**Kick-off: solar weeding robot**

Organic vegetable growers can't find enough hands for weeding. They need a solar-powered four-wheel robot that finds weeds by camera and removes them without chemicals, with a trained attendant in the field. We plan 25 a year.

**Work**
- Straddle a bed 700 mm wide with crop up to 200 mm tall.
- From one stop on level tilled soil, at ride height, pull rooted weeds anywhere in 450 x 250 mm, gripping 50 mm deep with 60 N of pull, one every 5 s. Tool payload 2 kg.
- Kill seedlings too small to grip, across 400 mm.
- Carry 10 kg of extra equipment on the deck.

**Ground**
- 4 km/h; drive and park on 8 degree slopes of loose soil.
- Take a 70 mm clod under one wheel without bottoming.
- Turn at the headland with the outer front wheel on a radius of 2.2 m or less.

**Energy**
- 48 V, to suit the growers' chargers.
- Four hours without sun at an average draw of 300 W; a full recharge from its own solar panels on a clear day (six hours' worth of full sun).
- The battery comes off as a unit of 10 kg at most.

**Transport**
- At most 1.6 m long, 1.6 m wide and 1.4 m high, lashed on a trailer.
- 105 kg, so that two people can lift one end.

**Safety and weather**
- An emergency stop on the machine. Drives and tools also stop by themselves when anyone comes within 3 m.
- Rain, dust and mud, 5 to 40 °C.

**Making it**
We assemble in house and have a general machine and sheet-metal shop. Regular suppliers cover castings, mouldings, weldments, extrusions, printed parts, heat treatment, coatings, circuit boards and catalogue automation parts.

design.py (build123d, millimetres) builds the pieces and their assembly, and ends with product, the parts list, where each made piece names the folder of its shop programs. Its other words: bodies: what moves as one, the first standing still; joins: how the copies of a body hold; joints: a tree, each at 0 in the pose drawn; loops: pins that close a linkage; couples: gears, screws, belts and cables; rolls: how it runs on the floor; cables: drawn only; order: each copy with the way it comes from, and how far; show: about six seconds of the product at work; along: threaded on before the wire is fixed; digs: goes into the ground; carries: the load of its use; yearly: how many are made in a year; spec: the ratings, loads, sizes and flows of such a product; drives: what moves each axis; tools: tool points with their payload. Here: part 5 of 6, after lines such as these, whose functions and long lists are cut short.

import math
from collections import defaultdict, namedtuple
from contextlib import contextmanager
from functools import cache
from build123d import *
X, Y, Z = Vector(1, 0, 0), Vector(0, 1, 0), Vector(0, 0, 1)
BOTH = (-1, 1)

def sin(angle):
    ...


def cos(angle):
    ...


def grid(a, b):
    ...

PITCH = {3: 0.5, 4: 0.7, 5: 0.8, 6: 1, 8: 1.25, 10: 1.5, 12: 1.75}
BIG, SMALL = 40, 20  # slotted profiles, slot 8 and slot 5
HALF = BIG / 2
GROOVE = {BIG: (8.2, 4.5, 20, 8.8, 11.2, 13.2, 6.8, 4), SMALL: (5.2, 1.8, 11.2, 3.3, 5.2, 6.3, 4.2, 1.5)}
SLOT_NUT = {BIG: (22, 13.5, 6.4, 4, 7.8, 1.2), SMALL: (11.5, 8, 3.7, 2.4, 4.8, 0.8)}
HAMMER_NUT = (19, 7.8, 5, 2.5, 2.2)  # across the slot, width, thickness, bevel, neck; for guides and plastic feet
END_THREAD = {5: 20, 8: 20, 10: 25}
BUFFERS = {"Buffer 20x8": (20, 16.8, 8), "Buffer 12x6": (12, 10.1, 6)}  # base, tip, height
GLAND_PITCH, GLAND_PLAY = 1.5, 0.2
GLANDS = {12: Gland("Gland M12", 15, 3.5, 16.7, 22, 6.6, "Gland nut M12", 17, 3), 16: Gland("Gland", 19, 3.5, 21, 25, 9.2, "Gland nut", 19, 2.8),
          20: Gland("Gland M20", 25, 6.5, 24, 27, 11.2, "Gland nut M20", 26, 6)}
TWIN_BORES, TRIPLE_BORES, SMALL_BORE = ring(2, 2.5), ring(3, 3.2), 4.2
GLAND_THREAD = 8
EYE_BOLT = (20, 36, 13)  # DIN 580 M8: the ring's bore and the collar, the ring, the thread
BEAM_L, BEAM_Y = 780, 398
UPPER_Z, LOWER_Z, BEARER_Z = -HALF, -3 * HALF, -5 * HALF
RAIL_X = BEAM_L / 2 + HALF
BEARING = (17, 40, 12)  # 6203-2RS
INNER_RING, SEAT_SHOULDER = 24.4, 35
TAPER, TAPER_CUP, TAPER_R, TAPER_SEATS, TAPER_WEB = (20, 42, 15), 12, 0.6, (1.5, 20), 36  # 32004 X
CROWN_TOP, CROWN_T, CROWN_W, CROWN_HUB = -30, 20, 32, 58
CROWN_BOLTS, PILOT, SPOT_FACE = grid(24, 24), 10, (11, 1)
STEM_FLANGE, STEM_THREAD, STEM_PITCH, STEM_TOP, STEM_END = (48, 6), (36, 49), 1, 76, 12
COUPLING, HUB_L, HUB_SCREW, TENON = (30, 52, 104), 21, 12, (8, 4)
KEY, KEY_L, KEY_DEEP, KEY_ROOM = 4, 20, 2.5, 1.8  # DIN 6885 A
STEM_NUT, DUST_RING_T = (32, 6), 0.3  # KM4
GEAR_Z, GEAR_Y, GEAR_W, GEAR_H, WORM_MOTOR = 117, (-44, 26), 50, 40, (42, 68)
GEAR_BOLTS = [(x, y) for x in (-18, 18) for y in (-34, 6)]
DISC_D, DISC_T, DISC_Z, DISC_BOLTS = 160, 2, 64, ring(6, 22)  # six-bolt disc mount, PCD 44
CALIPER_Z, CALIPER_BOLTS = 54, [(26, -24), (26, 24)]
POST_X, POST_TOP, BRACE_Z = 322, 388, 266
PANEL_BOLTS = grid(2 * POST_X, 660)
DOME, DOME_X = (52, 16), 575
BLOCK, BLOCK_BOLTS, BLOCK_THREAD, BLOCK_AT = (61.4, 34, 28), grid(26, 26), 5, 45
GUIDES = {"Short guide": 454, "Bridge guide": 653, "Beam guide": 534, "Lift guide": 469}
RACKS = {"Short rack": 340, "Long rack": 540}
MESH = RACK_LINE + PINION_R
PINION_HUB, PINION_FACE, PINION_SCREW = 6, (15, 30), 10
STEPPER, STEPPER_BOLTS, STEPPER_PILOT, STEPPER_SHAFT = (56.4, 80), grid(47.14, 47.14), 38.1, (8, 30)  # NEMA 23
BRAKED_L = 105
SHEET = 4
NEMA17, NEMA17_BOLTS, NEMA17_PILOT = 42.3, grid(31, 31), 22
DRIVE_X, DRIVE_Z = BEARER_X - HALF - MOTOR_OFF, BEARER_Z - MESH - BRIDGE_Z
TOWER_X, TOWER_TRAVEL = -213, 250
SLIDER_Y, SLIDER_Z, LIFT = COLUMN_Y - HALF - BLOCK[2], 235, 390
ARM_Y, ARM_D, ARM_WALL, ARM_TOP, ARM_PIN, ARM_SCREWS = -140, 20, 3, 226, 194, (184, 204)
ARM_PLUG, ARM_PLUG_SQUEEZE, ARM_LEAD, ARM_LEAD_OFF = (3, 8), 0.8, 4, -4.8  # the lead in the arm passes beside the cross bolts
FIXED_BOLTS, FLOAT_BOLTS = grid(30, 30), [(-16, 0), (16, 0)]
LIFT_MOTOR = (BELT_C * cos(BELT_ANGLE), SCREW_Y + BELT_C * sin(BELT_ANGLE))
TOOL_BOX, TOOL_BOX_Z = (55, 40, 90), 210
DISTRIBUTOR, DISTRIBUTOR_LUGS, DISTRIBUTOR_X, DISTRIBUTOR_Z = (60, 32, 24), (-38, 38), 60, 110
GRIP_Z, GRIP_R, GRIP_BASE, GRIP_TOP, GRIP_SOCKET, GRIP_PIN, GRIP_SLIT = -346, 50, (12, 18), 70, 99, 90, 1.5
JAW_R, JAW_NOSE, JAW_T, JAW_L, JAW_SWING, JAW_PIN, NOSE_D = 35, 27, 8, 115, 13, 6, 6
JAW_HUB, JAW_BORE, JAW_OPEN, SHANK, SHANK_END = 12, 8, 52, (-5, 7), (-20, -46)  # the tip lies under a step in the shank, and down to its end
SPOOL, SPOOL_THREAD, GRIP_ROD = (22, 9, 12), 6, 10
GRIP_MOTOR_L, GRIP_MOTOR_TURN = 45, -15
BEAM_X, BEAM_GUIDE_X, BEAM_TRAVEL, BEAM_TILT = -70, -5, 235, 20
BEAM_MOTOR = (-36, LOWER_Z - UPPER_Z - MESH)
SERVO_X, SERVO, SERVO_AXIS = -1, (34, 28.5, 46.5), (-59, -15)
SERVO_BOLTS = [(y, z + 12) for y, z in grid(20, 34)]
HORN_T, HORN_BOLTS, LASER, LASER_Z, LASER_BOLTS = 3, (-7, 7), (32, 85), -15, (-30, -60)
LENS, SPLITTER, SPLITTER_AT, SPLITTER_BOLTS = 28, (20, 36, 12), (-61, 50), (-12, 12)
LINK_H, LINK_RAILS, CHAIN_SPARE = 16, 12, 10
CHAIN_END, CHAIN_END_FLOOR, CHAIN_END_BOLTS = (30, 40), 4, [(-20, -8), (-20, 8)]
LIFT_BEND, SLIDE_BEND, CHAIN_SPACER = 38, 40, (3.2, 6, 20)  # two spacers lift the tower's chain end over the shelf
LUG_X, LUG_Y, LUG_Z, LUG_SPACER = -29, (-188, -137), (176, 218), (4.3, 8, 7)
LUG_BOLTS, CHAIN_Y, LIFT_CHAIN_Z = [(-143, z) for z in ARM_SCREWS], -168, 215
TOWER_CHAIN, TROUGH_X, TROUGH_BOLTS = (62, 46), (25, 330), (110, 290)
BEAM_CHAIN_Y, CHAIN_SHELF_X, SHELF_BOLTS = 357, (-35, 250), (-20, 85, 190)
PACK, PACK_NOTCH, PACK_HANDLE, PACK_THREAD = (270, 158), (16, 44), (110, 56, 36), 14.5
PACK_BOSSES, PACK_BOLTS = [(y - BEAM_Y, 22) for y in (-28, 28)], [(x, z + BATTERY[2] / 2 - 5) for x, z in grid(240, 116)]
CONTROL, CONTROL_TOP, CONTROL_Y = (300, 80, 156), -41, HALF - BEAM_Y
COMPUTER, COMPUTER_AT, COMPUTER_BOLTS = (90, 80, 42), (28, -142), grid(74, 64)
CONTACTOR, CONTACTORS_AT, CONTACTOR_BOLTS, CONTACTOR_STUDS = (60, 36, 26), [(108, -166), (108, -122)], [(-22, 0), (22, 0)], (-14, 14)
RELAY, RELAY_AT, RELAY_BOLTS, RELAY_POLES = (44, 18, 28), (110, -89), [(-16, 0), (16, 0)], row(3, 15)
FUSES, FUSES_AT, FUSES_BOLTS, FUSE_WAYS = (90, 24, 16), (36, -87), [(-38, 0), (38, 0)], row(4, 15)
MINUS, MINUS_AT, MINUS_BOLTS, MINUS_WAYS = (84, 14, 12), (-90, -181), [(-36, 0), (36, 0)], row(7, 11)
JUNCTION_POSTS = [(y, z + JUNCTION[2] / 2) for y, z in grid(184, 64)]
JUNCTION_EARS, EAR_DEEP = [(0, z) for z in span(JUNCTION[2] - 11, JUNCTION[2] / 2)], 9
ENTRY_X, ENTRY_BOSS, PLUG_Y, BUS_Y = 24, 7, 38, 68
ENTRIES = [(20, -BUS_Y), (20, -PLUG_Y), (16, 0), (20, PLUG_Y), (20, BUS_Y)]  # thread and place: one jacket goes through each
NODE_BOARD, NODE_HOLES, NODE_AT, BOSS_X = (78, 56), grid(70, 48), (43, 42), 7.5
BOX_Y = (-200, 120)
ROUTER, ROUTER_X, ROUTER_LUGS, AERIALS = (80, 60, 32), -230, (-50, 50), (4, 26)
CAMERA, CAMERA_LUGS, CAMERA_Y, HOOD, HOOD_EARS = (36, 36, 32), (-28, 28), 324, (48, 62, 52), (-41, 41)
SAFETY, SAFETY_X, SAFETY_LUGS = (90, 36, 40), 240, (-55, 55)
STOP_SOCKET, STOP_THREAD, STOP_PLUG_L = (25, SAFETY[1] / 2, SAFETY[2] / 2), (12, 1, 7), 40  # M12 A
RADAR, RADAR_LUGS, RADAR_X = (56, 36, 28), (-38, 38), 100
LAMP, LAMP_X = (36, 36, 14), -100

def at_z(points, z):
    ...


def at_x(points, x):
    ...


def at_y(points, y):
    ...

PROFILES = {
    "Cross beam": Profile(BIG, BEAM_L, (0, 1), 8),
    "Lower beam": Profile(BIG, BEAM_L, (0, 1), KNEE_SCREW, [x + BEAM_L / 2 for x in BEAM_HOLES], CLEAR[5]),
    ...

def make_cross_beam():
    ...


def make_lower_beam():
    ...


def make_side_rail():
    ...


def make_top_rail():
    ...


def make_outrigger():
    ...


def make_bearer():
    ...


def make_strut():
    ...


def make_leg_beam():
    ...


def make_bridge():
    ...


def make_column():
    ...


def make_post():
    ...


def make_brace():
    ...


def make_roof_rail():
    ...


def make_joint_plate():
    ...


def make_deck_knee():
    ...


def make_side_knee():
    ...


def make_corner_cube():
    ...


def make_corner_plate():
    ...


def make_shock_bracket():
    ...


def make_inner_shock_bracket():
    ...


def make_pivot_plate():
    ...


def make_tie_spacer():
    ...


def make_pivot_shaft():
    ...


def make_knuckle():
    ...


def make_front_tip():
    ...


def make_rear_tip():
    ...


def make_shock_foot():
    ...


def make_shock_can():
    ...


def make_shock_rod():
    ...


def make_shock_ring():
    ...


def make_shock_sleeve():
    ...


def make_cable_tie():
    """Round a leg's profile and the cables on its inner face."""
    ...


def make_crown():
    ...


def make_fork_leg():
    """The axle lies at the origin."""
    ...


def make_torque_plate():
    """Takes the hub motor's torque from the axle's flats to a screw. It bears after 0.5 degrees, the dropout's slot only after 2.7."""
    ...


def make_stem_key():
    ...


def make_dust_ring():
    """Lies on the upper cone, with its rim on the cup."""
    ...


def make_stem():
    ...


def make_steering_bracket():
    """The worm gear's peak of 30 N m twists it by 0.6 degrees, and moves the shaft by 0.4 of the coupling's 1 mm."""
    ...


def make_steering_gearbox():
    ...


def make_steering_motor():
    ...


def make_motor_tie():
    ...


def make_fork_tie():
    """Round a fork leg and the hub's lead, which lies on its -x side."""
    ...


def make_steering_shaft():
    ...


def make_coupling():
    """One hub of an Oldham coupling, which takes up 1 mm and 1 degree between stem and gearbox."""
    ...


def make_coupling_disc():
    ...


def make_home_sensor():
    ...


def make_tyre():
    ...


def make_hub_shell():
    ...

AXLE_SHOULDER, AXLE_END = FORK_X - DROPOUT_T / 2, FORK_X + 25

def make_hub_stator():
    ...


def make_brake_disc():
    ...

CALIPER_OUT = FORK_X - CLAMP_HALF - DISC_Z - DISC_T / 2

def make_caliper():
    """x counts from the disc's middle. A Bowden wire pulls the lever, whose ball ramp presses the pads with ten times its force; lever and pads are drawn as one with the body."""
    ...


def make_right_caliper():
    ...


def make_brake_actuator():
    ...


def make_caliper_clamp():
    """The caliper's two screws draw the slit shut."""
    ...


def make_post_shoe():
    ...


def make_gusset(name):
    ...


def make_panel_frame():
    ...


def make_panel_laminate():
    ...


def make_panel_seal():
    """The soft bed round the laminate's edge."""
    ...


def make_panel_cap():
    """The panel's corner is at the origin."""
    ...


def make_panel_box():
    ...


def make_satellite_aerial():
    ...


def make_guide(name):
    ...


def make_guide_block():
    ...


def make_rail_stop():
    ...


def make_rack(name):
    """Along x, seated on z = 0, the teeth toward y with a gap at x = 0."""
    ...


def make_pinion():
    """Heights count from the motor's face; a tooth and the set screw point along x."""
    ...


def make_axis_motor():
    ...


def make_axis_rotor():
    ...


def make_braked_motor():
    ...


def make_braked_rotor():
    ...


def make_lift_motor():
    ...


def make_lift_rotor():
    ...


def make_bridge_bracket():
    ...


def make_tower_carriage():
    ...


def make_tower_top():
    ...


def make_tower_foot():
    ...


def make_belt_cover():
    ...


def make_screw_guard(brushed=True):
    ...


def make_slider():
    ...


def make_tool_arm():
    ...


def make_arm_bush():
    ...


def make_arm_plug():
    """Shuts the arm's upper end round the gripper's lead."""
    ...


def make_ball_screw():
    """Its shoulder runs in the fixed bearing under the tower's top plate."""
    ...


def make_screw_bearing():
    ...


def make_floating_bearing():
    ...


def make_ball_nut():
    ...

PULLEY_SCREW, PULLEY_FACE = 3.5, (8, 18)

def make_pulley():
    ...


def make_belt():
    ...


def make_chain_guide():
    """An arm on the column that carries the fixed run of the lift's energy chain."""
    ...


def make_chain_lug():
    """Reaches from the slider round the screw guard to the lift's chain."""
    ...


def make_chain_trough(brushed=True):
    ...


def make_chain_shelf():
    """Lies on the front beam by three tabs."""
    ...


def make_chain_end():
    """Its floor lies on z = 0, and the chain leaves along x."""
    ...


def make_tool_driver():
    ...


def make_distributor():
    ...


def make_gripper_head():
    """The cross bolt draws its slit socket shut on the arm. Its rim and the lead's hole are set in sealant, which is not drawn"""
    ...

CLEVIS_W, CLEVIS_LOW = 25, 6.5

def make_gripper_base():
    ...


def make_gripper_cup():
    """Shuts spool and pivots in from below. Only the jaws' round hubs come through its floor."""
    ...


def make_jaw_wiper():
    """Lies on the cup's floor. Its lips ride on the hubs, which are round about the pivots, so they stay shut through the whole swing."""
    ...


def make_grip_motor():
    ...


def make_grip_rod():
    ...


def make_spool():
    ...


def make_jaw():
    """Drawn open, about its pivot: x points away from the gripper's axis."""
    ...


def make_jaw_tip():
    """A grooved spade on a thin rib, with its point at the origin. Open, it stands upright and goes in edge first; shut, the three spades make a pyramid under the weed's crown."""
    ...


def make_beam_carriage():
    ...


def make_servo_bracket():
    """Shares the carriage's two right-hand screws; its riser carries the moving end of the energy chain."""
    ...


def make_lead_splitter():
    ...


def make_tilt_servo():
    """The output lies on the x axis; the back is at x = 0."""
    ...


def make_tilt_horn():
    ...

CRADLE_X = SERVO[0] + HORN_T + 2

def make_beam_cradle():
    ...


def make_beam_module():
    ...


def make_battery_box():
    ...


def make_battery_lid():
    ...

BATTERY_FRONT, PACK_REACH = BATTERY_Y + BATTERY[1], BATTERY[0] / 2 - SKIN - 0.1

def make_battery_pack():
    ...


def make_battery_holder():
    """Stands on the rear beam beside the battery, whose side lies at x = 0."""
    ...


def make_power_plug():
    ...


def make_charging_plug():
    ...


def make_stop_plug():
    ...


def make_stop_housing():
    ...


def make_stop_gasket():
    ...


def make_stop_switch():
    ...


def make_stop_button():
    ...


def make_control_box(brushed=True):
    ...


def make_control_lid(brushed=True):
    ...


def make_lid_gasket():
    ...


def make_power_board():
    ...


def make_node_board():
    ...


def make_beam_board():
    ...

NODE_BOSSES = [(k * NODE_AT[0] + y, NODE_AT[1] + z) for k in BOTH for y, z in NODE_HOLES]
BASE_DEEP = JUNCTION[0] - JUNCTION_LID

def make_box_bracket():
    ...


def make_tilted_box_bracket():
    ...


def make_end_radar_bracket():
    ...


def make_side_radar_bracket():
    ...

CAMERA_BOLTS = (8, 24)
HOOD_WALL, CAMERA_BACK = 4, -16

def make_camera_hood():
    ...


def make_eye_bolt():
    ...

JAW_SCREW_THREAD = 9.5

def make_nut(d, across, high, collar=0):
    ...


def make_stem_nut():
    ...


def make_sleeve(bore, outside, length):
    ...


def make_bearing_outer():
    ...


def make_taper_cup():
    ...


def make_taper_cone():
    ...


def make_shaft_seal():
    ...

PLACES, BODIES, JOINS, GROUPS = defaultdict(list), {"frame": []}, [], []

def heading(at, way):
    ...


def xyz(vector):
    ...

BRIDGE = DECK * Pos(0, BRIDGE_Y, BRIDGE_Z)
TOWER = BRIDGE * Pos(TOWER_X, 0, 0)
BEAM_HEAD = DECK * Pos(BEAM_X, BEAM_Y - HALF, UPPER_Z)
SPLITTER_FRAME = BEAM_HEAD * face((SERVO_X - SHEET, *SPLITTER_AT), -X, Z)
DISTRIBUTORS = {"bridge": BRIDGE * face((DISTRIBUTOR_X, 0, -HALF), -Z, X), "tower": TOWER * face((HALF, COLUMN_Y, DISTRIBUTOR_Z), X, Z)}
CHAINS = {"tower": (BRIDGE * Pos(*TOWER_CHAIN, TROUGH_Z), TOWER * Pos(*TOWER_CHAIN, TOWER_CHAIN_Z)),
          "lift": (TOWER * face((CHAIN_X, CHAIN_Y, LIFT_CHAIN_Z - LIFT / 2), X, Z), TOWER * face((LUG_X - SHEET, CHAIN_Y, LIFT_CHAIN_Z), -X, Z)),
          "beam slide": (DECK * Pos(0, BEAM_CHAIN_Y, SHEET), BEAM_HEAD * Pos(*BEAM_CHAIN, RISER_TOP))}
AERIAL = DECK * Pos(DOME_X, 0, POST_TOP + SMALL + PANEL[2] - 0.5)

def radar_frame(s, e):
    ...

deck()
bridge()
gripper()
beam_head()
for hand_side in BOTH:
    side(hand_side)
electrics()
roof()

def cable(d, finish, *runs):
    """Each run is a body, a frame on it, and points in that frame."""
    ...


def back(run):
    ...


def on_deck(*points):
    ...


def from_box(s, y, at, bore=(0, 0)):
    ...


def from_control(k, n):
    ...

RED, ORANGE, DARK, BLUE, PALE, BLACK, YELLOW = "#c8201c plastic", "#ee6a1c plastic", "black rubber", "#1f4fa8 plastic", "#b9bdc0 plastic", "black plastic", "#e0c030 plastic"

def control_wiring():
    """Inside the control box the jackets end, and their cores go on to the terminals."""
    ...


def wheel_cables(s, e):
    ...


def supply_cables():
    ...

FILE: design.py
def data_cables():
    cable(5, BLUE, from_control(-1, 1), on_deck((-210, -350, -90), (-220, -360, -68), (-220, -360, UPPER_Z - ROUTER[1] / 2)))
    cable(7, DARK, from_control(-1, 0), on_deck((-260, -340, -70), (-368, -334, -62), (-398, -300, -54), (-402, -250, -52), (-402, -10, -52), (-408, 36, -62), (-430, 70, -78)), back(from_box(-1, BOX_Y[1], -PLUG_Y)))
    under = POST_TOP + SMALL - 3
    cable(3, DARK, ("frame", AERIAL, (0, 0, 0), (0, 0, -22)), on_deck((DOME_X - 14, 0, under), (DOME_X - 24, 0, under), (360, 0, under), (350, 0, under), (337, -16, under - 6), (335, -30, under - 8), (335, -36, under - 8), (335, -340, under - 8), (335, -390, 360), (335, -BEAM_Y, 300), (335, -BEAM_Y, 290), (335, -BEAM_Y, 80), (335, -BEAM_Y, 70),
          (328, -374, 30), (304, -372, 4), (290, -372, 3), (190, -370, 3), (150, -368, -10), (-150, -366, -10), (ROUTER_X + ROUTER[0] / 2, -362, -10)))
    # The cameras' leads go along the left rail and under the front beam
    hubs = [from_box(-1, BOX_Y[1], BUS_Y, bore) for bore in TRIPLE_BORES]
    lens_z, camera_back = HOOD[2] - HOOD_WALL - CAMERA[1] / 2, CAMERA_Y + CAMERA_BACK
    to_front = lambda d: ((-436 + d, 200, -44 - d), (-412 + d, 250, -48), (-408 + d, 330, -48), (-400 + d, 366, -94), (-372 + d, 412, -134), (-316, 422, -89 - d), (-300, 422, -86 - d), (-290, 422, -86 - d))
    cable(4, BLUE, hubs[0], on_deck((-456, 204, -34), (-460, 240, -14), (-432, 264, 26), (-RAIL_X, camera_back - 22, lens_z), (-RAIL_X, camera_back, lens_z)))
    cable(4, DARK, hubs[1], on_deck(*to_front(5), (-80, 422, -91), (-44, 414, -98), (-CAMERA[0] / 2, BEAM_Y, -100)))
    cable(4, BLUE, hubs[2], on_deck(*to_front(0), (290, 422, -86), (300, 422, -86), (316, 422, -89), (372, 412, -134), (400, 366, -94), (410, 310, -50), (436, 262, -46), (442, 250, -4), (426, 266, 28), (RAIL_X, camera_back - 22, lens_z), (RAIL_X, camera_back, lens_z)))
    cable(4, DARK, from_box(-1, BOX_Y[1], 0, TWIN_BORES[0]), on_deck((-436, 128, -70), (-404, 150, -104), (-366, 220, -128), (-350, 320, -130), (-316, 384, -130), (-270, 392, -100), (-150, 392, -93), (LAMP_X - LAMP[0] / 2, 392, -91)))


def radar_port(s, e, k):
    return ("frame", radar_frame(s, e), (12 * k, 12, 0), (12 * k, 12, -16))


def safety_cables():
    """The roof's radars lie in one chain. The fifth, and the beam board, have a lead each."""
    end, inner, under = SAFETY_X + SAFETY[0] / 2, CONTROL_Y + SAFETY[2] / 2, UPPER_Z - SAFETY[1] / 2
    cable(4, DARK, on_deck((end, inner - 6, -12), (end + 18, inner - 6, -10), (332, -368, 14), (344, -400, 46), (335, -405, 90), (335, -405, 100), (335, -405, 340), (335, -405, 350), (338, -410, 392), (332, -428, 416), (314, -445, 422), (296, -461, 420)), back(radar_port(1, -1, 1)))
    along_rail = ((280, -440, 420), (302, -400, 414), (308, -350, 400), (308, -330, 398), (308, -320, 398), (308, 370, 398), (308, 380, 398), (308, 420, 402), (310, 464, 416), (326, 486, 421), (347, 484, 420))
    for s in BOTH:
        cable(4, DARK, radar_port(s, -s, -1), on_deck(*[(s * x, s * y, z) for x, y, z in along_rail]), back(radar_port(s, s, -1)))
    cable(4, DARK, radar_port(1, 1, 1), on_deck((362, 503, 420), (335, 514, 425), (300, 516, 429), (290, 516, 429), (-250, 516, 429), (-260, 516, 429), (-300, 510, 427), (-320, 486, 425), (-313, 464, 423), (-296, 462, 420)), back(radar_port(-1, 1, 1)))
    cable(4, DARK, on_deck((SAFETY_X + 20, inner, under), (SAFETY_X + 26, inner, -54), (300, -366, -60), (380, -360, -54), (412, -320, -45), (416, -280, -44), (416, -270, -44), (416, 270, -44), (416, 280, -44), (412, 320, -46), (384, 352, -90), (360, 374, -126), (316, 386, -130),
                           (270, 390, -100), (170, 390, -100), (RADAR_X + RADAR[0] / 2, 390, -100)))
    cable(4, DARK, on_deck((SAFETY_X - SAFETY[0] / 2, inner + 12, -18), (170, inner + 14, -18), (130, -338, -18), (-200, -336, -18), (-280, -338, -22), (-376, -338, -44), (-408, -310, -45), (-411, -270, -44), (-411, -260, -44), (-411, 30, -44), (-411, 40, -44), (-414, 76, -52), (-428, 104, -68)),
          back(from_box(-1, BOX_Y[1], 0, TWIN_BORES[1])))


def chain(name, on, stroke, radius, bend_on):
    """An energy chain as long as its stroke asks, with its cable.  Gives the fixed run, the bend and the moving run."""
    fixed, moving = (at * Pos(0, 0, LINK_H / 2) for at in CHAINS[name])
    start, end = fixed.position, moving.position
    along = heading(fixed, X)
    ahead = (end - start).dot(along)
    across = (end - start - along * ahead).normalized()
    turn_at = start + along * (stroke / 2 + CHAIN_SPARE + ahead) / 2
    bend = [turn_at + across * radius * (1 - cos(a)) + along * radius * sin(a) for a in range(0, 181, 15)]
    bend = [bend[0] - along * 2, *bend, bend[-1] - along * 2]

    def runs(shift, tail=0):
        lines = [(on, [start - along * tail, start + along * 2]), (bend_on, bend), (name, [end + along * 2, end - along * tail])]
        return [(body, Pos(), *[tuple(p + shift) for p in points]) for body, points in lines]

    for k in BOTH:
        cable(LINK_H, BLACK, *runs(heading(fixed, Y) * k * LINK_RAILS))
    return runs(Vector(), CHAIN_END[0] - 14)


def gantry_cables():
    """The bridge's lead leaves the right rail far forward, so that its loop hangs in front of the tower wherever the bridge stands."""
    motor_back, motor_side = DRIVE_X - BRAKED_L, STEPPER[0] / 2
    (length, wide, high), on_bridge, on_tower = DISTRIBUTOR, DISTRIBUTORS["bridge"], DISTRIBUTORS["tower"]
    cable(8, ORANGE, from_control(1, 1), on_deck((240, -334, -90), (300, -324, -66), (368, -316, -62), (400, -270, -54), (404, -110, -54), (404, 70, -54), (404, 140, -54), (402, 176, -72), (394, 182, -130), (356, 172, -230)),
          ("bridge", BRIDGE, (160, 16, -200), (96, 2, -120)), ("bridge", on_bridge, (18, 0, high + 22), (18, 0, high)))
    cable(6, DARK, ("bridge", on_bridge, (length / 2, 0, 16), (length / 2 + 18, 0, 18)), ("bridge", BRIDGE, (134, 0, -66), (motor_back - 18, 0, DRIVE_Z + 8), (motor_back, 0, DRIVE_Z + 6)))
    y = TOWER_CHAIN[1]
    cable(8, ORANGE, ("bridge", on_bridge, (-length / 2, 0, 16), (-length / 2 - 18, -2, 17)), ("bridge", BRIDGE, (-14, 18, -40), (-24, 40, -28), (-12, y, -6), (14, y, 1)), *chain("tower", "bridge", 2 * TOWER_TRAVEL, SLIDE_BEND, "tower"),
          ("tower", TOWER, (41, y, 81), (37, y - 1, 92), (41, 36, 112), (42, 8, 124)), ("tower", on_tower, (14, -wide / 2 - 20, 14), (14, -wide / 2, 14)))
    cable(6, DARK, ("tower", on_tower, (-14, -wide / 2, 14), (-14, -wide / 2 - 14, 12)), ("tower", TOWER, (20, -22, 96), (18, MESH - motor_side, 96)))
    cable(8, ORANGE, ("tower", on_tower, (-18, wide / 2, 14), (-22, wide / 2 + 16, 17)), ("tower", TOWER, (46, -150, 50), (38, -200, 66), (36, -204, 200), (36, -204, 270)))
    cable(8, DARK, ("tower", TOWER, (36, -204, 270), (26, -176, 320), (4, -80, 326), (0, -32, 302), (0, -26, TOOL_BOX_Z + TOOL_BOX[2] / 2)))
    cable(6, DARK, ("tower", TOWER, (-TOOL_BOX[1] / 2, -30, 220), (-44, -40, 232), (-62, -72, 222), (LIFT_MOTOR[0], LIFT_MOTOR[1] + NEMA17 / 2, 206)))
    cable(4, BLUE, ("tower", TOWER, (HALF + 22, -100, SLIDER_Z), (54, -84, 230), (48, -46, 216), (TOOL_BOX[1] / 2, -30, 206)))
    cable(6, ORANGE, ("tower", TOWER, (-TOOL_BOX[1] / 2, -30, 176), (-46, -44, 150), (-58, -64, 70), (-78, -96, 0), (-94, -134, -18), (-104, -160, -20), (-113, -167, -14), (-116, CHAIN_Y, -8)), *chain("lift", "tower", LIFT, LIFT_BEND, "tower"))
    x = LUG_X - SHEET - LINK_H / 2
    lead = ARM_Y + ARM_LEAD_OFF
    cable(ARM_LEAD, BLUE, ("lift", TOWER, (x, CHAIN_Y, LIFT_CHAIN_Z - 16), (x, CHAIN_Y + 2, 172), (-38, -150, 152), (-30, -133, 162), (-28, -131, 200), (-27, -134, 234), (-15, -138, 250), (-2, ARM_Y, 243),
                           (0, ARM_Y, ARM_TOP + ARM_PLUG[0]), (0, ARM_Y, ARM_TOP - ARM_PLUG[1]), (0, lead, ARM_PIN + 6), (0, lead, ARM_PIN - 6), (0, lead, GRIP_Z + GRIP_PIN), (0, lead, GRIP_Z + GRIP_BASE[1] + GRIP_MOTOR_L)))
    x, z = BEAM_MOTOR
    cable(8, DARK, from_box(-1, BOX_Y[1], PLUG_Y), on_deck((-428, 190, -80), (-390, 290, -58), (-376, 338, -10), (-340, BEAM_CHAIN_Y, 14), (-200, BEAM_CHAIN_Y, 14), (-60, BEAM_CHAIN_Y, 13)),
          *chain("beam slide", "frame", 2 * BEAM_TRAVEL, SLIDE_BEND, "beam slide"), ("beam slide", BEAM_HEAD, (-40, -25, 110), (-62, -42, 86), (-52, -59, 56)), ("beam slide", SPLITTER_FRAME, (0, 0, SPLITTER[2] + 14), (0, 0, SPLITTER[2])))
    wide, length, high = SPLITTER
    cable(5, DARK, ("beam slide", SPLITTER_FRAME, (-length / 2, 0, high / 2), (-length / 2 - 12, 0, high / 2 + 3)), ("beam slide", BEAM_HEAD, (-30, -70, 0), (x, -72, z + motor_side)))
    cable(4, DARK, ("beam slide", SPLITTER_FRAME, (-6, -wide / 2, high / 2), (-8, -wide / 2 - 11, high / 2)), ("beam slide", BEAM_HEAD, (2, -89, 28), (12, -85, 13), (14, SERVO_AXIS[0] - SERVO[1] / 2, 10)))
    head_x = SERVO_X + CRADLE_X + SHEET + 12
    cable(4, DARK, ("beam slide", SPLITTER_FRAME, (6, -wide / 2, high / 2), (6, -wide / 2 - 11, high / 2 - 2)), ("beam slide", BEAM_HEAD, (8, -88, 57), (32, -70, 52), (52, SERVO_AXIS[0], 36)),
          ("beam tilt", BEAM_HEAD, (head_x, SERVO_AXIS[0], -6), (head_x, SERVO_AXIS[0], SERVO_AXIS[1] + LASER_Z)))

for corner_side, corner_end in grid(2, 2):
    wheel_cables(int(corner_side), int(corner_end))
control_wiring()
supply_cables()
data_cables()
safety_cables()
gantry_cables()


# ======== What is made, and what is bought


def female(d, starts, way, depth, pitch=None):
    return [{"male": False, "d": d, "pitch": pitch or PITCH[d], "from": list(p), "to": xyz(Vector(p) + way * depth)} for p in starts]


def male(d, starts, way, length, pitch=None):
    return [{**t, "male": True} for t in female(d, starts, way, length, pitch)]


def gland_thread(d, length=GLAND_THREAD):
    return male(d, [(0, 0, 0)], -Z, length, GLAND_PITCH)


def made(material, finish, *names):
    return {name: {"folder": name.lower().replace(" ", "_"), "material": material, "finish": finish} for name in names}


def bought(what, material, finish, grams, threads=None, **more):
    return {"bought": what, "material": material, "finish": finish, "grams": grams, **({"threads": threads} if threads else {}), **more}


ALU, GREY, STEEL, INOX = "aluminium 6061-T6", "#c9ccce plastic", "mild steel S235", "stainless steel 304"
HUB_MOTOR = "geared hub motor 48 V 350 W, 5:1, 76 rpm, with Hall sensors, encoder and 13 x 5.00-6 tyre"
SHOCK = "air shock absorber, a gas spring with eyes, stroke 41, length 222, 400 to 1500 N"
WORM = "worm gear motor 24 V 30 W 8 rpm, 10 N m, self-locking, with absolute encoder"
AXIS_MOTOR = "closed-loop stepper motor NEMA 23, 24 V 2.8 A, 1.2 N m, with driver and absolute encoder, IP65"
BRAKED_MOTOR = "closed-loop stepper motor NEMA 23, 24 V 2.8 A, 1.2 N m, with driver, absolute encoder and spring-applied brake, IP65"
SERVO_MOTOR = "servo motor 24 V 60 W, 0.2 N m, 3000 rpm, with multi-turn absolute encoder and holding brake"
GRIP_MOTOR = "captive linear stepper actuator NEMA 23, 24 V 2 A, 700 N, with rod wiper, IP65"
TILT_SERVO = "bus servo 24 V 0.7 A, 3 N m, RS-485"
OLDHAM, CALIPER = "Oldham coupling 12 to 12, keyed, 30 x 52, steel hubs and bronze disc, 30 N m", "cable-operated disc brake caliper for a 160 disc, 60 N m at 130 N on its wire"
RACK_SET, BALL_SCREW = "rack and pinion set, module 1.5, 16 teeth", "ball screw 12 x 10 with nut and fixed bearing"
RAIL_SET, TAPER_BEARING = "profile rail and carriage 15, thin-chromed, cut to length, 11.4 kN", "taper roller bearing 32004 X, 20 x 42 x 15"
PIVOT_BEARING = "deep-groove ball bearing 6203-2RS, 17 x 40 x 12, sealed on both sides"
SOLAR = "light framed solar panel 36 V 180 W, 1320 x 690 x 30, with thin glass of 1.6 mm"
CHARGER_UNIT, STOP_UNIT = "tracking solar charger 100 V in, 48 V 10 A out, with two-pole switch for the panels", "emergency stop button 16 mm, two normally closed contacts, 24 V 3 A"
KEY_UNIT, ISOLATOR_UNIT = "key switch off and on, 60 V 5 A, in a case", "battery isolator 60 V 100 A in a case"
PIECES = {
    **made("aluminium 6063-T6", "aluminium", *PROFILES),
    **made(ALU, "aluminium", "Joint plate", "Deck knee", "Side knee", "Corner plate", "Shock bracket", "Inner shock bracket", "Pivot plate", "Knuckle", "Front tip", "Rear tip", "Shock foot", "Shock sleeve", "Crown", "Fork leg",
           "Tower top", "Tower foot", "Slider", "Tool arm", "Beam cradle", "Chain lug", "Chain shelf"),
    **made(ALU, "black paint", "Caliper clamp", "Beam carriage"),
    **made("aluminium 5052-H32", "aluminium", "Steering bracket", "Bridge bracket", "Tower carriage", "Screw guard", "Chain trough"),
    **made("aluminium 5052-H32", "#e8571c paint", "Battery box", "Battery lid"),
    **made("aluminium 5052-H32", "#d4d7d9 paint", "Control box", "Control lid"),
    **made("stainless steel 303", "stainless steel", "Pivot shaft"),
    **made("alloy steel 42CrMo4", "zinc steel", "Stem"),
    **made("wear steel 450 HB", "zinc steel", "Torque plate"),
    **made("brass C360", "brass", "Spool"),
    **made(INOX, "stainless steel", "Jaw"),
    **made("stainless steel 420", "stainless steel", "Jaw tip"),
    **made("PA12", BLACK, "Post shoe", "Rail stop", "Chain guide", "Gripper head", "Gripper base", "Servo bracket", "Battery holder", "Stop housing", "Box bracket", "Tilted box bracket", "Camera hood",
           "Gripper cup", "End radar bracket", "Side radar bracket"),
    **made("PA12", "#9b9ea0 plastic", "Belt cover"),
    **made("foam", "black foam", "Lid gasket", "Stop gasket"),
    **made("rubber EPDM", "black rubber", "Jaw wiper"),
    **made("FR4", "green", "Power board", "Node board", "Beam board"),
    "Corner cube": bought("cube connector 40 for slotted profiles", "aluminium A380", "aluminium", 120),
    "Gusset": bought("cast corner bracket 20 x 38", "aluminium A380", "#a4a6a8 paint", 20),
    "Small gusset": bought("cast corner bracket 20 x 28", "aluminium A380", "#a4a6a8 paint", 12),
    "Pivot bearing outer": bought(PIVOT_BEARING, "bearing steel 100Cr6", "ground steel", 43),
    "Pivot bearing inner": bought(PIVOT_BEARING, "bearing steel 100Cr6", "ground steel", 22),
    "Tie spacer": bought("threaded hexagon spacer M5 x 40", INOX, "stainless steel", 12, female(5, [(0, 0, 0)], Z, BIG)),
    "Pivot spacer": bought("spacer ring 17 x 24 x 3", INOX, "stainless steel", 5),
    "Pivot washer": bought("large washer M8, 24 x 2", INOX, "stainless steel", 6),
    "Shock can": bought(SHOCK, ALU, "black paint", 240),
    "Shock rod": bought(SHOCK, ALU, "black paint", 120),
    "Shock ring": bought(SHOCK, "rubber NBR", "#b8202c rubber", 1),
    "Steering bearing cup": bought(TAPER_BEARING, "bearing steel 100Cr6", "ground steel", 30),
    "Steering bearing cone": bought(TAPER_BEARING, "bearing steel 100Cr6", "ground steel", 65),
    "Stem seal": bought("shaft seal 25 x 42 x 7", "rubber NBR", "black rubber", 9),
    "Stem nut": bought("slotted lock nut KM4, M20 x 1", "steel C45", "zinc steel", 19, female(TAPER[0], [(0, 0, 0)], Z, STEM_NUT[1], STEM_PITCH)),
    "Dust ring": bought("metal sealing ring for the bearing 32004 X", STEEL, "zinc steel", 2),
    "Stem key": bought("parallel key DIN6885 A 4 x 4 x 20, steel C45", "steel C45", "bright steel", 2.4),
    "Coupling": bought(OLDHAM, "steel C45", "zinc steel", 92, female(5, [(STEM_END / 2 + KEY_ROOM, 0, HUB_SCREW)], X, 7.2)),
    "Coupling disc": bought(OLDHAM, "bronze CuSn8", "brass", 26),
    "Steering gearbox": bought(WORM, "aluminium A380", "#b4b6b8 paint", 420, female(5, at_z(GEAR_BOLTS, GEAR_Z), Z, 10)),
    "Steering motor": bought(WORM, STEEL, "black paint", 380),
    "Steering shaft": bought(WORM, "steel C45", "steel", 45),
    "Home sensor": bought("inductive sensor 24 V 10 mA, 15 mm on all metals, in a lugged case", "PBT-GF30", BLACK, 40),
    "Tyre": bought(HUB_MOTOR, "rubber", "black rubber", 1900),
    "Hub shell": bought(HUB_MOTOR, "aluminium A380", "black paint", 1700, female(5, at_z(DISC_BOLTS, DISC_Z), -Z, 9.5)),
    "Hub stator": bought(HUB_MOTOR, STEEL, "zinc steel", 1900, [t for k in BOTH for t in male(12, [(0, 0, k * AXLE_END)], -k * Z, AXLE_END - AXLE_SHOULDER)]),
    "Axle nut": {"bought": "ISO7040 M12"},
    "Brake disc": bought("brake disc 160, six-bolt", "stainless steel 420", "stainless steel", 130),
    **{name: bought(CALIPER, "aluminium A380", "black paint", 175, female(6, at_x(CALIPER_BOLTS, CALIPER_OUT), -X, CALIPER_OUT - 2)) for name in ("Brake caliper", "Right brake caliper")},
    "Brake actuator": bought("parking brake actuator for a Bowden cable: a spring pulls with 160 N, a geared motor 24 V 0.8 A releases it, stroke 20", ALU, "black paint", 300),
    "Cable tie": bought("cable tie 4.8 x 250, nylon, 220 N", "PA6", "white plastic", 1.75, flexible=True),
    **{name: bought("cable tie 4.8 x 200, nylon, 220 N", "PA6", "white plastic", 1.3, flexible=True) for name in ("Motor tie", "Fork tie")},
    "Eye bolt M8x13": bought("eye bolt DIN580 M8, 140 kg, steel C15E, zinc-plated", "forged steel C15E", "zinc steel", 47, male(8, [(0, 0, 0)], -Z, EYE_BOLT[2])),
    "Satellite aerial": bought("active satellite aerial 52 x 16, IP67, with adhesive pad", "PC", BLACK, 45),
    "Panel frame": bought(SOLAR, "aluminium 6063-T6", "black paint", 1300, female(5, at_z(PANEL_BOLTS, 0), Z, 13)),
    "Panel laminate": bought(SOLAR, "glass", "#18264a paint", 4900),
    "Panel seal": bought(SOLAR, "silicone", "black rubber", 90),
    "Panel box": bought(SOLAR, "PC", BLACK, 150),
    "Panel cap": bought(SOLAR, "PA6", BLACK, 3),
    **{name: bought(RAIL_SET, "bearing steel 100Cr6", "ground steel", round(1.45 * length)) for name, length in GUIDES.items()},
    "Guide block": bought(RAIL_SET, "bearing steel 100Cr6", "ground steel", 180, female(4, at_z(BLOCK_BOLTS, BLOCK[2]), -Z, BLOCK_THREAD)),
    **{name: bought(RACK_SET, "steel C45", "blackened steel", 2 * length) for name, length in RACKS.items()},
    "Pinion": bought(RACK_SET, "steel C45", "blackened steel", 58, female(4, [(4, 0, PINION_SCREW)], X, 5.5)),
    "Axis motor": bought(AXIS_MOTOR, STEEL, "black paint", 700, female(4, at_z(STEPPER_BOLTS, 0), -Z, 8)),
    "Axis rotor": bought(AXIS_MOTOR, STEEL, "steel", 200),
    "Braked motor": bought(BRAKED_MOTOR, STEEL, "black paint", 900, female(4, at_z(STEPPER_BOLTS, 0), -Z, 8)),
    "Braked rotor": bought(BRAKED_MOTOR, STEEL, "steel", 230),
    "Chain end": bought("end bracket with strain relief for an energy chain 16 x 40", "PA6-GF30", BLACK, 12),
    "Lift motor": bought(SERVO_MOTOR, STEEL, "black paint", 520, female(3, at_z(NEMA17_BOLTS, 0), -Z, 8)),
    "Lift rotor": bought(SERVO_MOTOR, STEEL, "steel", 160),
    "Ball screw": bought(BALL_SCREW, "hardened shaft steel", "ground steel", 450),
    "Ball nut": bought(BALL_SCREW, "bearing steel 100Cr6", "ground steel", 140),
    "Screw bearing": bought(BALL_SCREW, STEEL, "blackened steel", 230, female(4, at_z(FIXED_BOLTS, 0), -Z, 10)),
    "Floating bearing": bought("floating bearing block for an 8 mm journal", ALU, "black paint", 45, female(4, at_z(FLOAT_BOLTS, 0), Z, 9)),
    "Arm bush": bought("flanged plain bush 22 x 25 x 11.5, flange 33, plastic", "acetal (POM)", "#d8cf9a plastic", 2.5),
    "Arm plug": bought("sealing plug for a 14 mm bore, with a hole for a 4 mm cable", "rubber EPDM", "black rubber", 2.4),
    "Jaw bush": bought("plain bush 6 x 8 x 8, plastic, dry-running", "acetal (POM)", "#d8cf9a plastic", 0.25),
    "Distributor": bought("sealed distributor for 24 V 16 A and CAN, with terminals for one input and two fused outputs", "PBT-GF30", BLACK, 70),
    "Lead splitter": bought("potted terminal block that splits a hybrid cable, one jacket to three, 24 V 7 A, IP67", "TPU", BLACK, 12),
    "Pulley": bought("timing pulley HTD 3M, 20 teeth, bore 8", ALU, "aluminium", 12, female(4, [(4, 0, PULLEY_SCREW)], X, 5.5)),
    "Belt": bought("timing belt HTD 225-3M-9", "rubber CR", "black rubber", 6, flexible=True),
    "Tool driver": bought("two-axis servo and stepper driver 24 V 8 A with brake output, CAN, sealed", ALU, "black paint", 260),
    "Grip motor": bought(GRIP_MOTOR, STEEL, "black paint", 520, female(4, at_z(STEPPER_BOLTS, 0), Z, 8)),
    "Grip rod": bought(GRIP_MOTOR, INOX, "stainless steel", 30, male(SPOOL_THREAD, [(0, 0, 1 - SPOOL[2] / 2)], Z, SPOOL[2] - 1)),
    "Tilt servo": bought(TILT_SERVO, "PA6-GF30", BLACK, 72, female(3, at_x(SERVO_BOLTS, 0), X, 6)),
    "Tilt horn": bought(TILT_SERVO, ALU, "aluminium", 8, female(3, [(CRADLE_X, y, 0) for y in HORN_BOLTS], -X, HORN_T + 1.9)),
    "Beam module": bought("blue diode beam module 24 V 1.5 A, 10 W of light, 28 mm wide and focused at 680 mm (41 mrad), with driver, fan, shroud and a shutter that falls shut without power", ALU, "black paint", 190, female(3, [(CRADLE_X + SHEET, 0, z) for z in LASER_BOLTS], X, 6)),
    "Battery pack": bought("sealed lithium-ion pack 48 V 29 Ah 1.4 kWh, with management board, 60 A fuse, thermistor and a charging port fused at 15 A", "PC-ABS V0", "#2b4f9e plastic", 7600,
                           [t for k in BOTH for t in female(5, at_x(PACK_BOSSES, k * PACK_REACH), -k * X, PACK_THREAD)] + female(5, at_y(PACK_BOLTS, BATTERY_FRONT), -Y, 11)),
    "Stop switch": bought(STOP_UNIT, "PA6", BLACK, 18, gland_thread(16, 11)),
    "Stop button": bought(STOP_UNIT, "PA6", "#c8201c plastic", 6),
    "Power plug": bought("keyed battery plug and touch-safe socket 60 V 90 A, 4.5 mm contacts, leads potted", "PA6", "#e8b020 plastic", 22),
    "Charging plug": bought("keyed charging plug and touch-safe socket 60 V 30 A, 3.5 mm contacts, leads potted", "PA6", "#e8b020 plastic", 11),
    "Stop plug": bought("circular cable plug M12 A, 4 pins, 250 V 4 A, IP67", "PA6", BLACK, 15, male(STOP_THREAD[0], [(0, 0, 0)], -Z, STOP_THREAD[2], STOP_THREAD[1])),
    "Safety controller": bought("two-channel latching safety controller 12 V 4 W with inputs for stop button and radars, timed and potential-free outputs, contactor monitoring, "
                                "and radio stop and reset, sealed, with hand transmitter", ALU, "black paint", 240, female(STOP_THREAD[0], [STOP_SOCKET], -Y, STOP_THREAD[2] + 1, STOP_THREAD[1])),
    "Safety radar": bought("safety radar for people, 12 V 3 W, 5 m, cone of 110 degrees, two switching channels, two ports to chain them, sealed", "PBT-GF30", BLACK, 90),
    "Warning lamp": bought("flashing lamp with sounder 24 V 2 W, sealed", "PC", "#e8901c plastic", 50),
    "Minus bar": bought("bus bar 100 A with seven screw terminals on an insulating base", "PA6-GF30", BLACK, 50, female(4, at_z(MINUS_BOLTS, 0), Z, 9)),
    "Computer": bought("embedded CPU and GPU computer 12 V 25 W with CAN and inertial sensor", ALU, "black paint", 420, female(4, at_z(COMPUTER_BOLTS, 0), Z, 9)),
    "Contactor": bought("DC contactor 60 V 80 A, coil 12 V 0.3 A, with mirror contact", "PA6-GF30", BLACK, 150, female(4, at_z(CONTACTOR_BOLTS, 0), Z, 9)),
    "Precharge relay": bought("force-guided DC relay 60 V 3 A, coil 12 V 0.06 A with diode, one normally open and one mirror contact", "PA6-GF30", BLACK, 35, female(4, at_z(RELAY_BOLTS, 0), Z, 9)),
    "Fuse block": bought("fuse block 58 V with four blade fuses: 15 A, 25 A, 25 A and a spare", "PA6-GF30", BLACK, 80, female(4, at_z(FUSES_BOLTS, 0), Z, 9)),
    "Junction box": bought("enclosure base 200 x 80 x 43, IP65", "ABS", GREY, 130, female(3, at_x(NODE_BOSSES, BOSS_X), -X, 6) + female(4, at_x(JUNCTION_POSTS, 0), X, 9)
                           + female(4, at_x(JUNCTION_POSTS, BASE_DEEP), -X, 11) + female(4, at_x(JUNCTION_EARS, BASE_DEEP), -X, EAR_DEEP)
                           + [t for d, y in ENTRIES for t in female(d, [(ENTRY_X, y, 0)], Z, ENTRY_BOSS, GLAND_PITCH)]),
    "Junction lid": bought("clear enclosure lid 200 x 80 x 12 with gasket", "PC", "clear", 66),
    "Box plug": bought("circular connector M20, 60 V 25 A, IP67, socket with plug", "PA6", BLACK, 32, male(20, [(0, 0, 0)], Z, ENTRY_BOSS, GLAND_PITCH)),
    "Wheel driver": bought("brushless motor driver 48 V 20 A, CAN", "FR4", "#24507a plastic", 80),
    "Network switch": bought("network switch board 12 V 2 W for three cameras, with feed-through terminals", "FR4", "green", 60),
    "Charger": bought(CHARGER_UNIT, ALU, "#c4c7c9 paint", 1300),
    "Charger sink": bought(CHARGER_UNIT, "aluminium 6063-T6", "black paint", 900),
    "Converter 24 V": bought("DC converter 48 V to 24 V 20 A, sealed, with 12 V enable input", "aluminium A380", "black paint", 560),
    "Converter 12 V": bought("DC converter 48 V to 12 V 10 A, sealed, with 48 V enable input", "aluminium A380", "black paint", 560),
    "Router": bought("LTE router and satellite receiver 12 V 5 W, with two aerials", ALU, "black paint", 190),
    "Down camera": bought("colour and infrared camera 12 V 3 W, sealed, with lugs", ALU, "black paint", 110),
    "Front camera": bought("colour and infrared camera 12 V 3 W, sealed", ALU, "#b9bcbe paint", 90, female(3, [(0, CAMERA[1] / 2, z) for z in CAMERA_BOLTS], -Y, 6)),
    "Key switch": bought(KEY_UNIT, "PA6", BLACK, 60),
    "Key": bought(KEY_UNIT, "zinc", "chrome", 18),
    "Isolator": bought(ISOLATOR_UNIT, "PA6", BLACK, 90),
    "Isolator lever": bought(ISOLATOR_UNIT, "PA6", BLACK, 12),
    "Gland": {"bought": "GLAND M16", "finish": BLACK},
    "Gland M12": {"bought": "GLAND M12", "finish": BLACK},
    "Gland M20": bought("cable gland M20 x 1.5, cable 7 to 13 mm, nylon, IP68", "PA6", BLACK, 13, gland_thread(20)),
    "Triple gland M20": bought("cable gland M20 x 1.5 with a seal for three cables of 4 mm, nylon, IP68", "PA6", BLACK, 13, gland_thread(20)),
    "Twin gland M16": bought("cable gland M16 x 1.5 with a seal for two cables of 4 mm, nylon, IP68", "PA6", BLACK, 8, gland_thread(16)),
    "Drain vent": bought("draining and pressure-equalising vent M12 x 1.5, nylon, IP66", "PA6", BLACK, 3, gland_thread(12)),
    "Grommet": bought("push-fit rubber grommet for a 30 mm hole, 30 x 24, 1.5 mm panel", "rubber", "black rubber", 4, flexible=True),
    "Blanking plug": bought("blanking plug M20 x 1.5 with sealing ring, nylon, IP68", "PA6", BLACK, 3, gland_thread(20, ENTRY_BOSS)),
    **{size.nut: bought(f"lock nut M{d} x 1.5", "PA6", BLACK, 1 + (d > 16), female(d, [(0, 0, 0)], Z, size.nut_high, GLAND_PITCH)) for d, size in GLANDS.items()},
    **{name: {"bought": f"FOOT {name.split()[1]}", "finish": "black rubber"} for name in BUFFERS},
    "Spring pin 6x30": bought("slotted spring pin ISO 13337 6 x 30, light duty, 18 kN", "spring steel", "zinc steel", 2.708),
    "Spacer 5x10": bought("aluminium round spacer M5 x 10, plain, outside 10", ALU, "aluminium", 1.5),
    "Spacer 4x7": bought("aluminium round spacer M4 x 7, plain, outside 8", ALU, "aluminium", 0.7),
    "Spacer 3x20": bought("aluminium round spacer M3 x 20, plain, outside 6", ALU, "aluminium", 1.1),
    "Lock nut M8": {"bought": "ISO7040 M8"},
    "Lock nut M5": {"bought": "ISO7040 M5"},
    "Lock nut M3": {"bought": "ISO10511 M3"},
    "Shoulder screw": bought("shoulder screw ISO 7379 6 x 25, M5, plated", "alloy steel 42CrMo4", "zinc steel", 9, male(5, [(0, 0, -CLEVIS_W)], -Z, JAW_SCREW_THREAD)),
    "Large washer M3": bought("large washer ISO7093 M3, 9 x 0.8", INOX, "stainless steel", 0.3),
    "Large washer M5": bought("large washer ISO7093 M5, 15 x 1", INOX, "stainless steel", 1.2),
    "Washer M6": {"bought": "ISO7089 M6", "finish": "stainless steel"},
    "Washer M8": {"bought": "ISO7089 M8", "finish": "stainless steel"},
    "Thick washer M8": bought("thick washer DIN7349 M8, 21 x 4", INOX, "stainless steel", 9),
    "Small washer M10": bought("small washer ISO7092 M10, 18 x 1.6, hardened to 300 HV", "steel C45", "zinc steel", 2.1),
    **{f"Hammer nut 40 M{d}": bought(f"hammer nut for profile 40, slot 8, M{d}, steel", STEEL, "zinc steel", grams, female(d, [(0, 0, HAMMER_NUT[4])], -Z, HAMMER_NUT[4] + HAMMER_NUT[2])) for d, grams in ((4, 5.4), (6, 4.6))},
    "Insert M5": {"bought": "INSERT M5x8"},
    "Clinch nut M4": {"bought": "CLINCH M4"},
    "Standoff M3x10": {"bought": "STANDOFF M3x10"},
    "Tapping screw M2.9x16": {"bought": "TAPPING 2.9x16"},
}
for name in PLACES:
    kind, _, size = name.rpartition(" ")
    standard = {"Button screw": "ISO7380", "Cap screw": "ISO4762", "Set screw": "ISO4026", "Dowel": "ISO2338"}.get(kind)
    if standard:
        PIECES[name] = {"bought": f"{standard} {size}", "finish": "stainless steel"}
    elif kind.startswith("Slot nut"):
        profile_size = int(kind[-2:])
        _, _, thick, _, _, rib = SLOT_NUT[profile_size]
        PIECES[name] = bought(f"T-slot nut for profile, slot {GROOVE[profile_size][0]:.0f}, {size}, drop-in with ball", STEEL, "zinc steel", 12.6 if profile_size == BIG else 2.2, female(int(size[1:]), [(0, 0, rib)], -Z, rib + thick))

for name in ("Button screw M10x30", "Cap screw M10x30", "Button screw M8x25"):  # class 10.9: 30 kN of preload keep a knee shut up to 240 N m, the cap screw's 37.5 kN up to 300 N m, 20 kN hold a fork leg in its socket
    PIECES[name]["finish"] = "zinc steel"

# Threads that are cut in the made pieces
for name, threads in {
    **{name: [t for end in p.ends for t in female(p.thread, [(0, 0, end * p.length)], -Z if end else Z, END_THREAD[p.thread])] for name, p in PROFILES.items() if p.ends},
    "Stem": female(6, at_z(CROWN_BOLTS, CROWN_TOP), Z, STEM_FLANGE[1]) + male(TAPER[0], [(0, 0, STEM_THREAD[1])], -Z, STEM_THREAD[1] - STEM_THREAD[0], STEM_PITCH),
}.items():
    PIECES[name]["threads"] = threads

if __name__ == "__main__":
    assembly = Compound(children=[
        *[at * make_cross_beam() for at in PLACES["Cross beam"]],  # Cross beam
        *[at * make_lower_beam() for at in PLACES["Lower beam"]],  # Lower beam
        *[at * make_side_rail() for at in PLACES["Side rail"]],  # Side rail
        *[at * make_top_rail() for at in PLACES["Top rail"]],  # Top rail
        *[at * make_outrigger() for at in PLACES["Outrigger"]],  # Outrigger
        *[at * make_bearer() for at in PLACES["Bearer"]],  # Bearer
        *[at * make_strut() for at in PLACES["Strut"]],  # Strut
        *[at * make_leg_beam() for at in PLACES["Leg beam"]],  # Leg beam
        *[at * make_bridge() for at in PLACES["Bridge"]],  # Bridge
        *[at * make_column() for at in PLACES["Column"]],  # Column
        *[at * make_post() for at in PLACES["Post"]],  # Post
        *[at * make_brace() for at in PLACES["Brace"]],  # Brace
        *[at * make_roof_rail() for at in PLACES["Roof rail"]],  # Roof rail
        *[at * make_joint_plate() for at in PLACES["Joint plate"]],  # Joint plate
        *[at * make_deck_knee() for at in PLACES["Deck knee"]],  # Deck knee
        *[at * make_side_knee() for at in PLACES["Side knee"]],  # Side knee
        *[at * make_corner_plate() for at in PLACES["Corner plate"]],  # Corner plate
        *[at * make_shock_bracket() for at in PLACES["Shock bracket"]],  # Shock bracket
        *[at * make_inner_shock_bracket() for at in PLACES["Inner shock bracket"]],  # Inner shock bracket
        *[at * make_pivot_plate() for at in PLACES["Pivot plate"]],  # Pivot plate
        *[at * make_knuckle() for at in PLACES["Knuckle"]],  # Knuckle
        *[at * make_front_tip() for at in PLACES["Front tip"]],  # Front tip
        *[at * make_rear_tip() for at in PLACES["Rear tip"]],  # Rear tip
        *[at * make_shock_foot() for at in PLACES["Shock foot"]],  # Shock foot
        *[at * make_shock_sleeve() for at in PLACES["Shock sleeve"]],  # Shock sleeve
        *[at * make_crown() for at in PLACES["Crown"]],  # Crown
        *[at * make_fork_leg() for at in PLACES["Fork leg"]],  # Fork leg
        *[at * make_tower_top() for at in PLACES["Tower top"]],  # Tower top
        *[at * make_tower_foot() for at in PLACES["Tower foot"]],  # Tower foot
        *[at * make_slider() for at in PLACES["Slider"]],  # Slider
        *[at * make_tool_arm() for at in PLACES["Tool arm"]],  # Tool arm
        *[at * make_beam_cradle() for at in PLACES["Beam cradle"]],  # Beam cradle
        *[at * make_chain_lug() for at in PLACES["Chain lug"]],  # Chain lug
        *[at * make_chain_shelf() for at in PLACES["Chain shelf"]],  # Chain shelf
        *[at * make_caliper_clamp() for at in PLACES["Caliper clamp"]],  # Caliper clamp
        *[at * make_beam_carriage() for at in PLACES["Beam carriage"]],  # Beam carriage
        *[at * make_steering_bracket() for at in PLACES["Steering bracket"]],  # Steering bracket
        *[at * make_bridge_bracket() for at in PLACES["Bridge bracket"]],  # Bridge bracket
        *[at * make_tower_carriage() for at in PLACES["Tower carriage"]],  # Tower carriage
        *[at * make_screw_guard() for at in PLACES["Screw guard"]],  # Screw guard
        *[at * make_chain_trough() for at in PLACES["Chain trough"]],  # Chain trough
        *[at * make_battery_box() for at in PLACES["Battery box"]],  # Battery box
        *[at * make_battery_lid() for at in PLACES["Battery lid"]],  # Battery lid
        *[at * make_control_box() for at in PLACES["Control box"]],  # Control box
        *[at * make_control_lid() for at in PLACES["Control lid"]],  # Control lid
        *[at * make_pivot_shaft() for at in PLACES["Pivot shaft"]],  # Pivot shaft
        *[at * make_stem() for at in PLACES["Stem"]],  # Stem
        *[at * make_torque_plate() for at in PLACES["Torque plate"]],  # Torque plate
        *[at * make_spool() for at in PLACES["Spool"]],  # Spool
        *[at * make_jaw() for at in PLACES["Jaw"]],  # Jaw
        *[at * make_jaw_tip() for at in PLACES["Jaw tip"]],  # Jaw tip
        *[at * make_post_shoe() for at in PLACES["Post shoe"]],  # Post shoe
        *[at * make_rail_stop() for at in PLACES["Rail stop"]],  # Rail stop
        *[at * make_chain_guide() for at in PLACES["Chain guide"]],  # Chain guide
        *[at * make_gripper_head() for at in PLACES["Gripper head"]],  # Gripper head
        *[at * make_gripper_base() for at in PLACES["Gripper base"]],  # Gripper base
        *[at * make_servo_bracket() for at in PLACES["Servo bracket"]],  # Servo bracket
        *[at * make_battery_holder() for at in PLACES["Battery holder"]],  # Battery holder
        *[at * make_stop_housing() for at in PLACES["Stop housing"]],  # Stop housing
        *[at * make_box_bracket() for at in PLACES["Box bracket"]],  # Box bracket
        *[at * make_tilted_box_bracket() for at in PLACES["Tilted box bracket"]],  # Tilted box bracket
        *[at * make_camera_hood() for at in PLACES["Camera hood"]],  # Camera hood
        *[at * make_gripper_cup() for at in PLACES["Gripper cup"]],  # Gripper cup
        *[at * make_end_radar_bracket() for at in PLACES["End radar bracket"]],  # End radar bracket
        *[at * make_side_radar_bracket() for at in PLACES["Side radar bracket"]],  # Side radar bracket
        *[at * make_belt_cover() for at in PLACES["Belt cover"]],  # Belt cover
        *[at * make_lid_gasket() for at in PLACES["Lid gasket"]],  # Lid gasket
        *[at * make_stop_gasket() for at in PLACES["Stop gasket"]],  # Stop gasket
        *[at * make_jaw_wiper() for at in PLACES["Jaw wiper"]],  # Jaw wiper
        *[at * make_power_board() for at in PLACES["Power board"]],  # Power board
        *[at * make_node_board() for at in PLACES["Node board"]],  # Node board
        *[at * make_beam_board() for at in PLACES["Beam board"]],  # Beam board
        *[at * make_corner_cube() for at in PLACES["Corner cube"]],  # Corner cube
        *[at * make_gusset("Gusset") for at in PLACES["Gusset"]],  # Gusset
        *[at * make_gusset("Small gusset") for at in PLACES["Small gusset"]],  # Small gusset
        *[at * make_bearing_outer() for at in PLACES["Pivot bearing outer"]],  # Pivot bearing outer
        *[at * make_sleeve(BEARING[0], INNER_RING, BEARING[2]) for at in PLACES["Pivot bearing inner"]],  # Pivot bearing inner
        *[at * make_tie_spacer() for at in PLACES["Tie spacer"]],  # Tie spacer
        *[at * make_sleeve(17.1, 24, 3) for at in PLACES["Pivot spacer"]],  # Pivot spacer
        *[at * make_sleeve(8.4, 24, 2) for at in PLACES["Pivot washer"]],  # Pivot washer
        *[at * make_shock_can() for at in PLACES["Shock can"]],  # Shock can
        *[at * make_shock_rod() for at in PLACES["Shock rod"]],  # Shock rod
        *[at * make_shock_ring() for at in PLACES["Shock ring"]],  # Shock ring
        *[at * make_taper_cup() for at in PLACES["Steering bearing cup"]],  # Steering bearing cup
        *[at * make_taper_cone() for at in PLACES["Steering bearing cone"]],  # Steering bearing cone
        *[at * make_shaft_seal() for at in PLACES["Stem seal"]],  # Stem seal
        *[at * make_stem_nut() for at in PLACES["Stem nut"]],  # Stem nut
        *[at * make_dust_ring() for at in PLACES["Dust ring"]],  # Dust ring
        *[at * make_stem_key() for at in PLACES["Stem key"]],  # Stem key
        *[at * make_coupling() for at in PLACES["Coupling"]],  # Coupling
        *[at * make_coupling_disc() for at in PLACES["Coupling disc"]],  # Coupling disc
        *[at * make_steering_gearbox() for at in PLACES["Steering gearbox"]],  # Steering gearbox
        *[at * make_steering_motor() for at in PLACES["Steering motor"]],  # Steering motor
        *[at * make_steering_shaft() for at in PLACES["Steering shaft"]],  # Steering shaft
        *[at * make_home_sensor() for at in PLACES["Home sensor"]],  # Home sensor
        *[at * make_tyre() for at in PLACES["Tyre"]],  # Tyre
        *[at * make_hub_shell() for at in PLACES["Hub shell"]],  # Hub shell
        *[at * make_hub_stator() for at in PLACES["Hub stator"]],  # Hub stator
        *[at * make_nut(12, 18, 10.8, 3.6) for at in PLACES["Axle nut"]],  # Axle nut
        *[at * make_brake_disc() for at in PLACES["Brake disc"]],  # Brake disc
        *[at * make_caliper() for at in PLACES["Brake caliper"]],  # Brake caliper
        *[at * make_right_caliper() for at in PLACES["Right brake caliper"]],  # Right brake caliper
        *[at * make_brake_actuator() for at in PLACES["Brake actuator"]],  # Brake actuator
        *[at * make_cable_tie() for at in PLACES["Cable tie"]],  # Cable tie
        *[at * make_motor_tie() for at in PLACES["Motor tie"]],  # Motor tie
        *[at * make_fork_tie() for at in PLACES["Fork tie"]],  # Fork tie
        *[at * make_eye_bolt() for at in PLACES["Eye bolt M8x13"]],  # Eye bolt M8x13
        *[at * make_panel_frame() for at in PLACES["Panel frame"]],  # Panel frame
        *[at * make_panel_laminate() for at in PLACES["Panel laminate"]],  # Panel laminate
        *[at * make_panel_seal() for at in PLACES["Panel seal"]],  # Panel seal
        *[at * make_panel_box() for at in PLACES["Panel box"]],  # Panel box
        *[at * make_panel_cap() for at in PLACES["Panel cap"]],  # Panel cap
        *[at * make_satellite_aerial() for at in PLACES["Satellite aerial"]],  # Satellite aerial
        *[at * make_guide("Short guide") for at in PLACES["Short guide"]],  # Short guide
        *[at * make_guide("Bridge guide") for at in PLACES["Bridge guide"]],  # Bridge guide
        *[at * make_guide("Beam guide") for at in PLACES["Beam guide"]],  # Beam guide
        *[at * make_guide("Lift guide") for at in PLACES["Lift guide"]],  # Lift guide
        *[at * make_guide_block() for at in PLACES["Guide block"]],  # Guide block
        *[at * make_rack("Short rack") for at in PLACES["Short rack"]],  # Short rack
        *[at * make_rack("Long rack") for at in PLACES["Long rack"]],  # Long rack
        *[at * make_pinion() for at in PLACES["Pinion"]],  # Pinion
        *[at * make_axis_motor() for at in PLACES["Axis motor"]],  # Axis motor
        *[at * make_axis_rotor() for at in PLACES["Axis rotor"]],  # Axis rotor
        *[at * make_braked_motor() for at in PLACES["Braked motor"]],  # Braked motor
        *[at * make_braked_rotor() for at in PLACES["Braked rotor"]],  # Braked rotor
        *[at * make_chain_end() for at in PLACES["Chain end"]],  # Chain end
        *[at * make_lift_motor() for at in PLACES["Lift motor"]],  # Lift motor
        *[at * make_lift_rotor() for at in PLACES["Lift rotor"]],  # Lift rotor
        *[at * make_ball_screw() for at in PLACES["Ball screw"]],  # Ball screw
        *[at * make_ball_nut() for at in PLACES["Ball nut"]],  # Ball nut
        *[at * make_screw_bearing() for at in PLACES["Screw bearing"]],  # Screw bearing
        *[at * make_floating_bearing() for at in PLACES["Floating bearing"]],  # Floating bearing
        *[at * make_arm_bush() for at in PLACES["Arm bush"]],  # Arm bush
        *[at * make_arm_plug() for at in PLACES["Arm plug"]],  # Arm plug

        *[at * make_sleeve(JAW_PIN + 0.05, JAW_BORE, JAW_T) for at in PLACES["Jaw bush"]],  # Jaw bush
        *[at * make_distributor() for at in PLACES["Distributor"]],  # Distributor
        *[at * make_lead_splitter() for at in PLACES["Lead splitter"]],  # Lead splitter
        *[at * make_pulley() for at in PLACES["Pulley"]],  # Pulley
        *[at * make_belt() for at in PLACES["Belt"]],  # Belt
        *[at * make_tool_driver() for at in PLACES["Tool driver"]],  # Tool driver
        *[at * make_grip_motor() for at in PLACES["Grip motor"]],  # Grip motor
        *[at * make_grip_rod() for at in PLACES["Grip rod"]],  # Grip rod
        *[at * make_tilt_servo() for at in PLACES["Tilt servo"]],  # Tilt servo
        *[at * make_tilt_horn() for at in PLACES["Tilt horn"]],  # Tilt horn
        *[at * make_beam_module() for at in PLACES["Beam module"]],  # Beam module
        *[at * make_battery_pack() for at in PLACES["Battery pack"]],  # Battery pack
        *[at * make_stop_switch() for at in PLACES["Stop switch"]],  # Stop switch
        *[at * make_stop_button() for at in PLACES["Stop button"]],  # Stop button
        *[at * make_power_plug() for at in PLACES["Power plug"]],  # Power plug
        *[at * make_charging_plug() for at in PLACES["Charging plug"]],  # Charging plug
        *[at * make_stop_plug() for at in PLACES["Stop plug"]],  # Stop plug
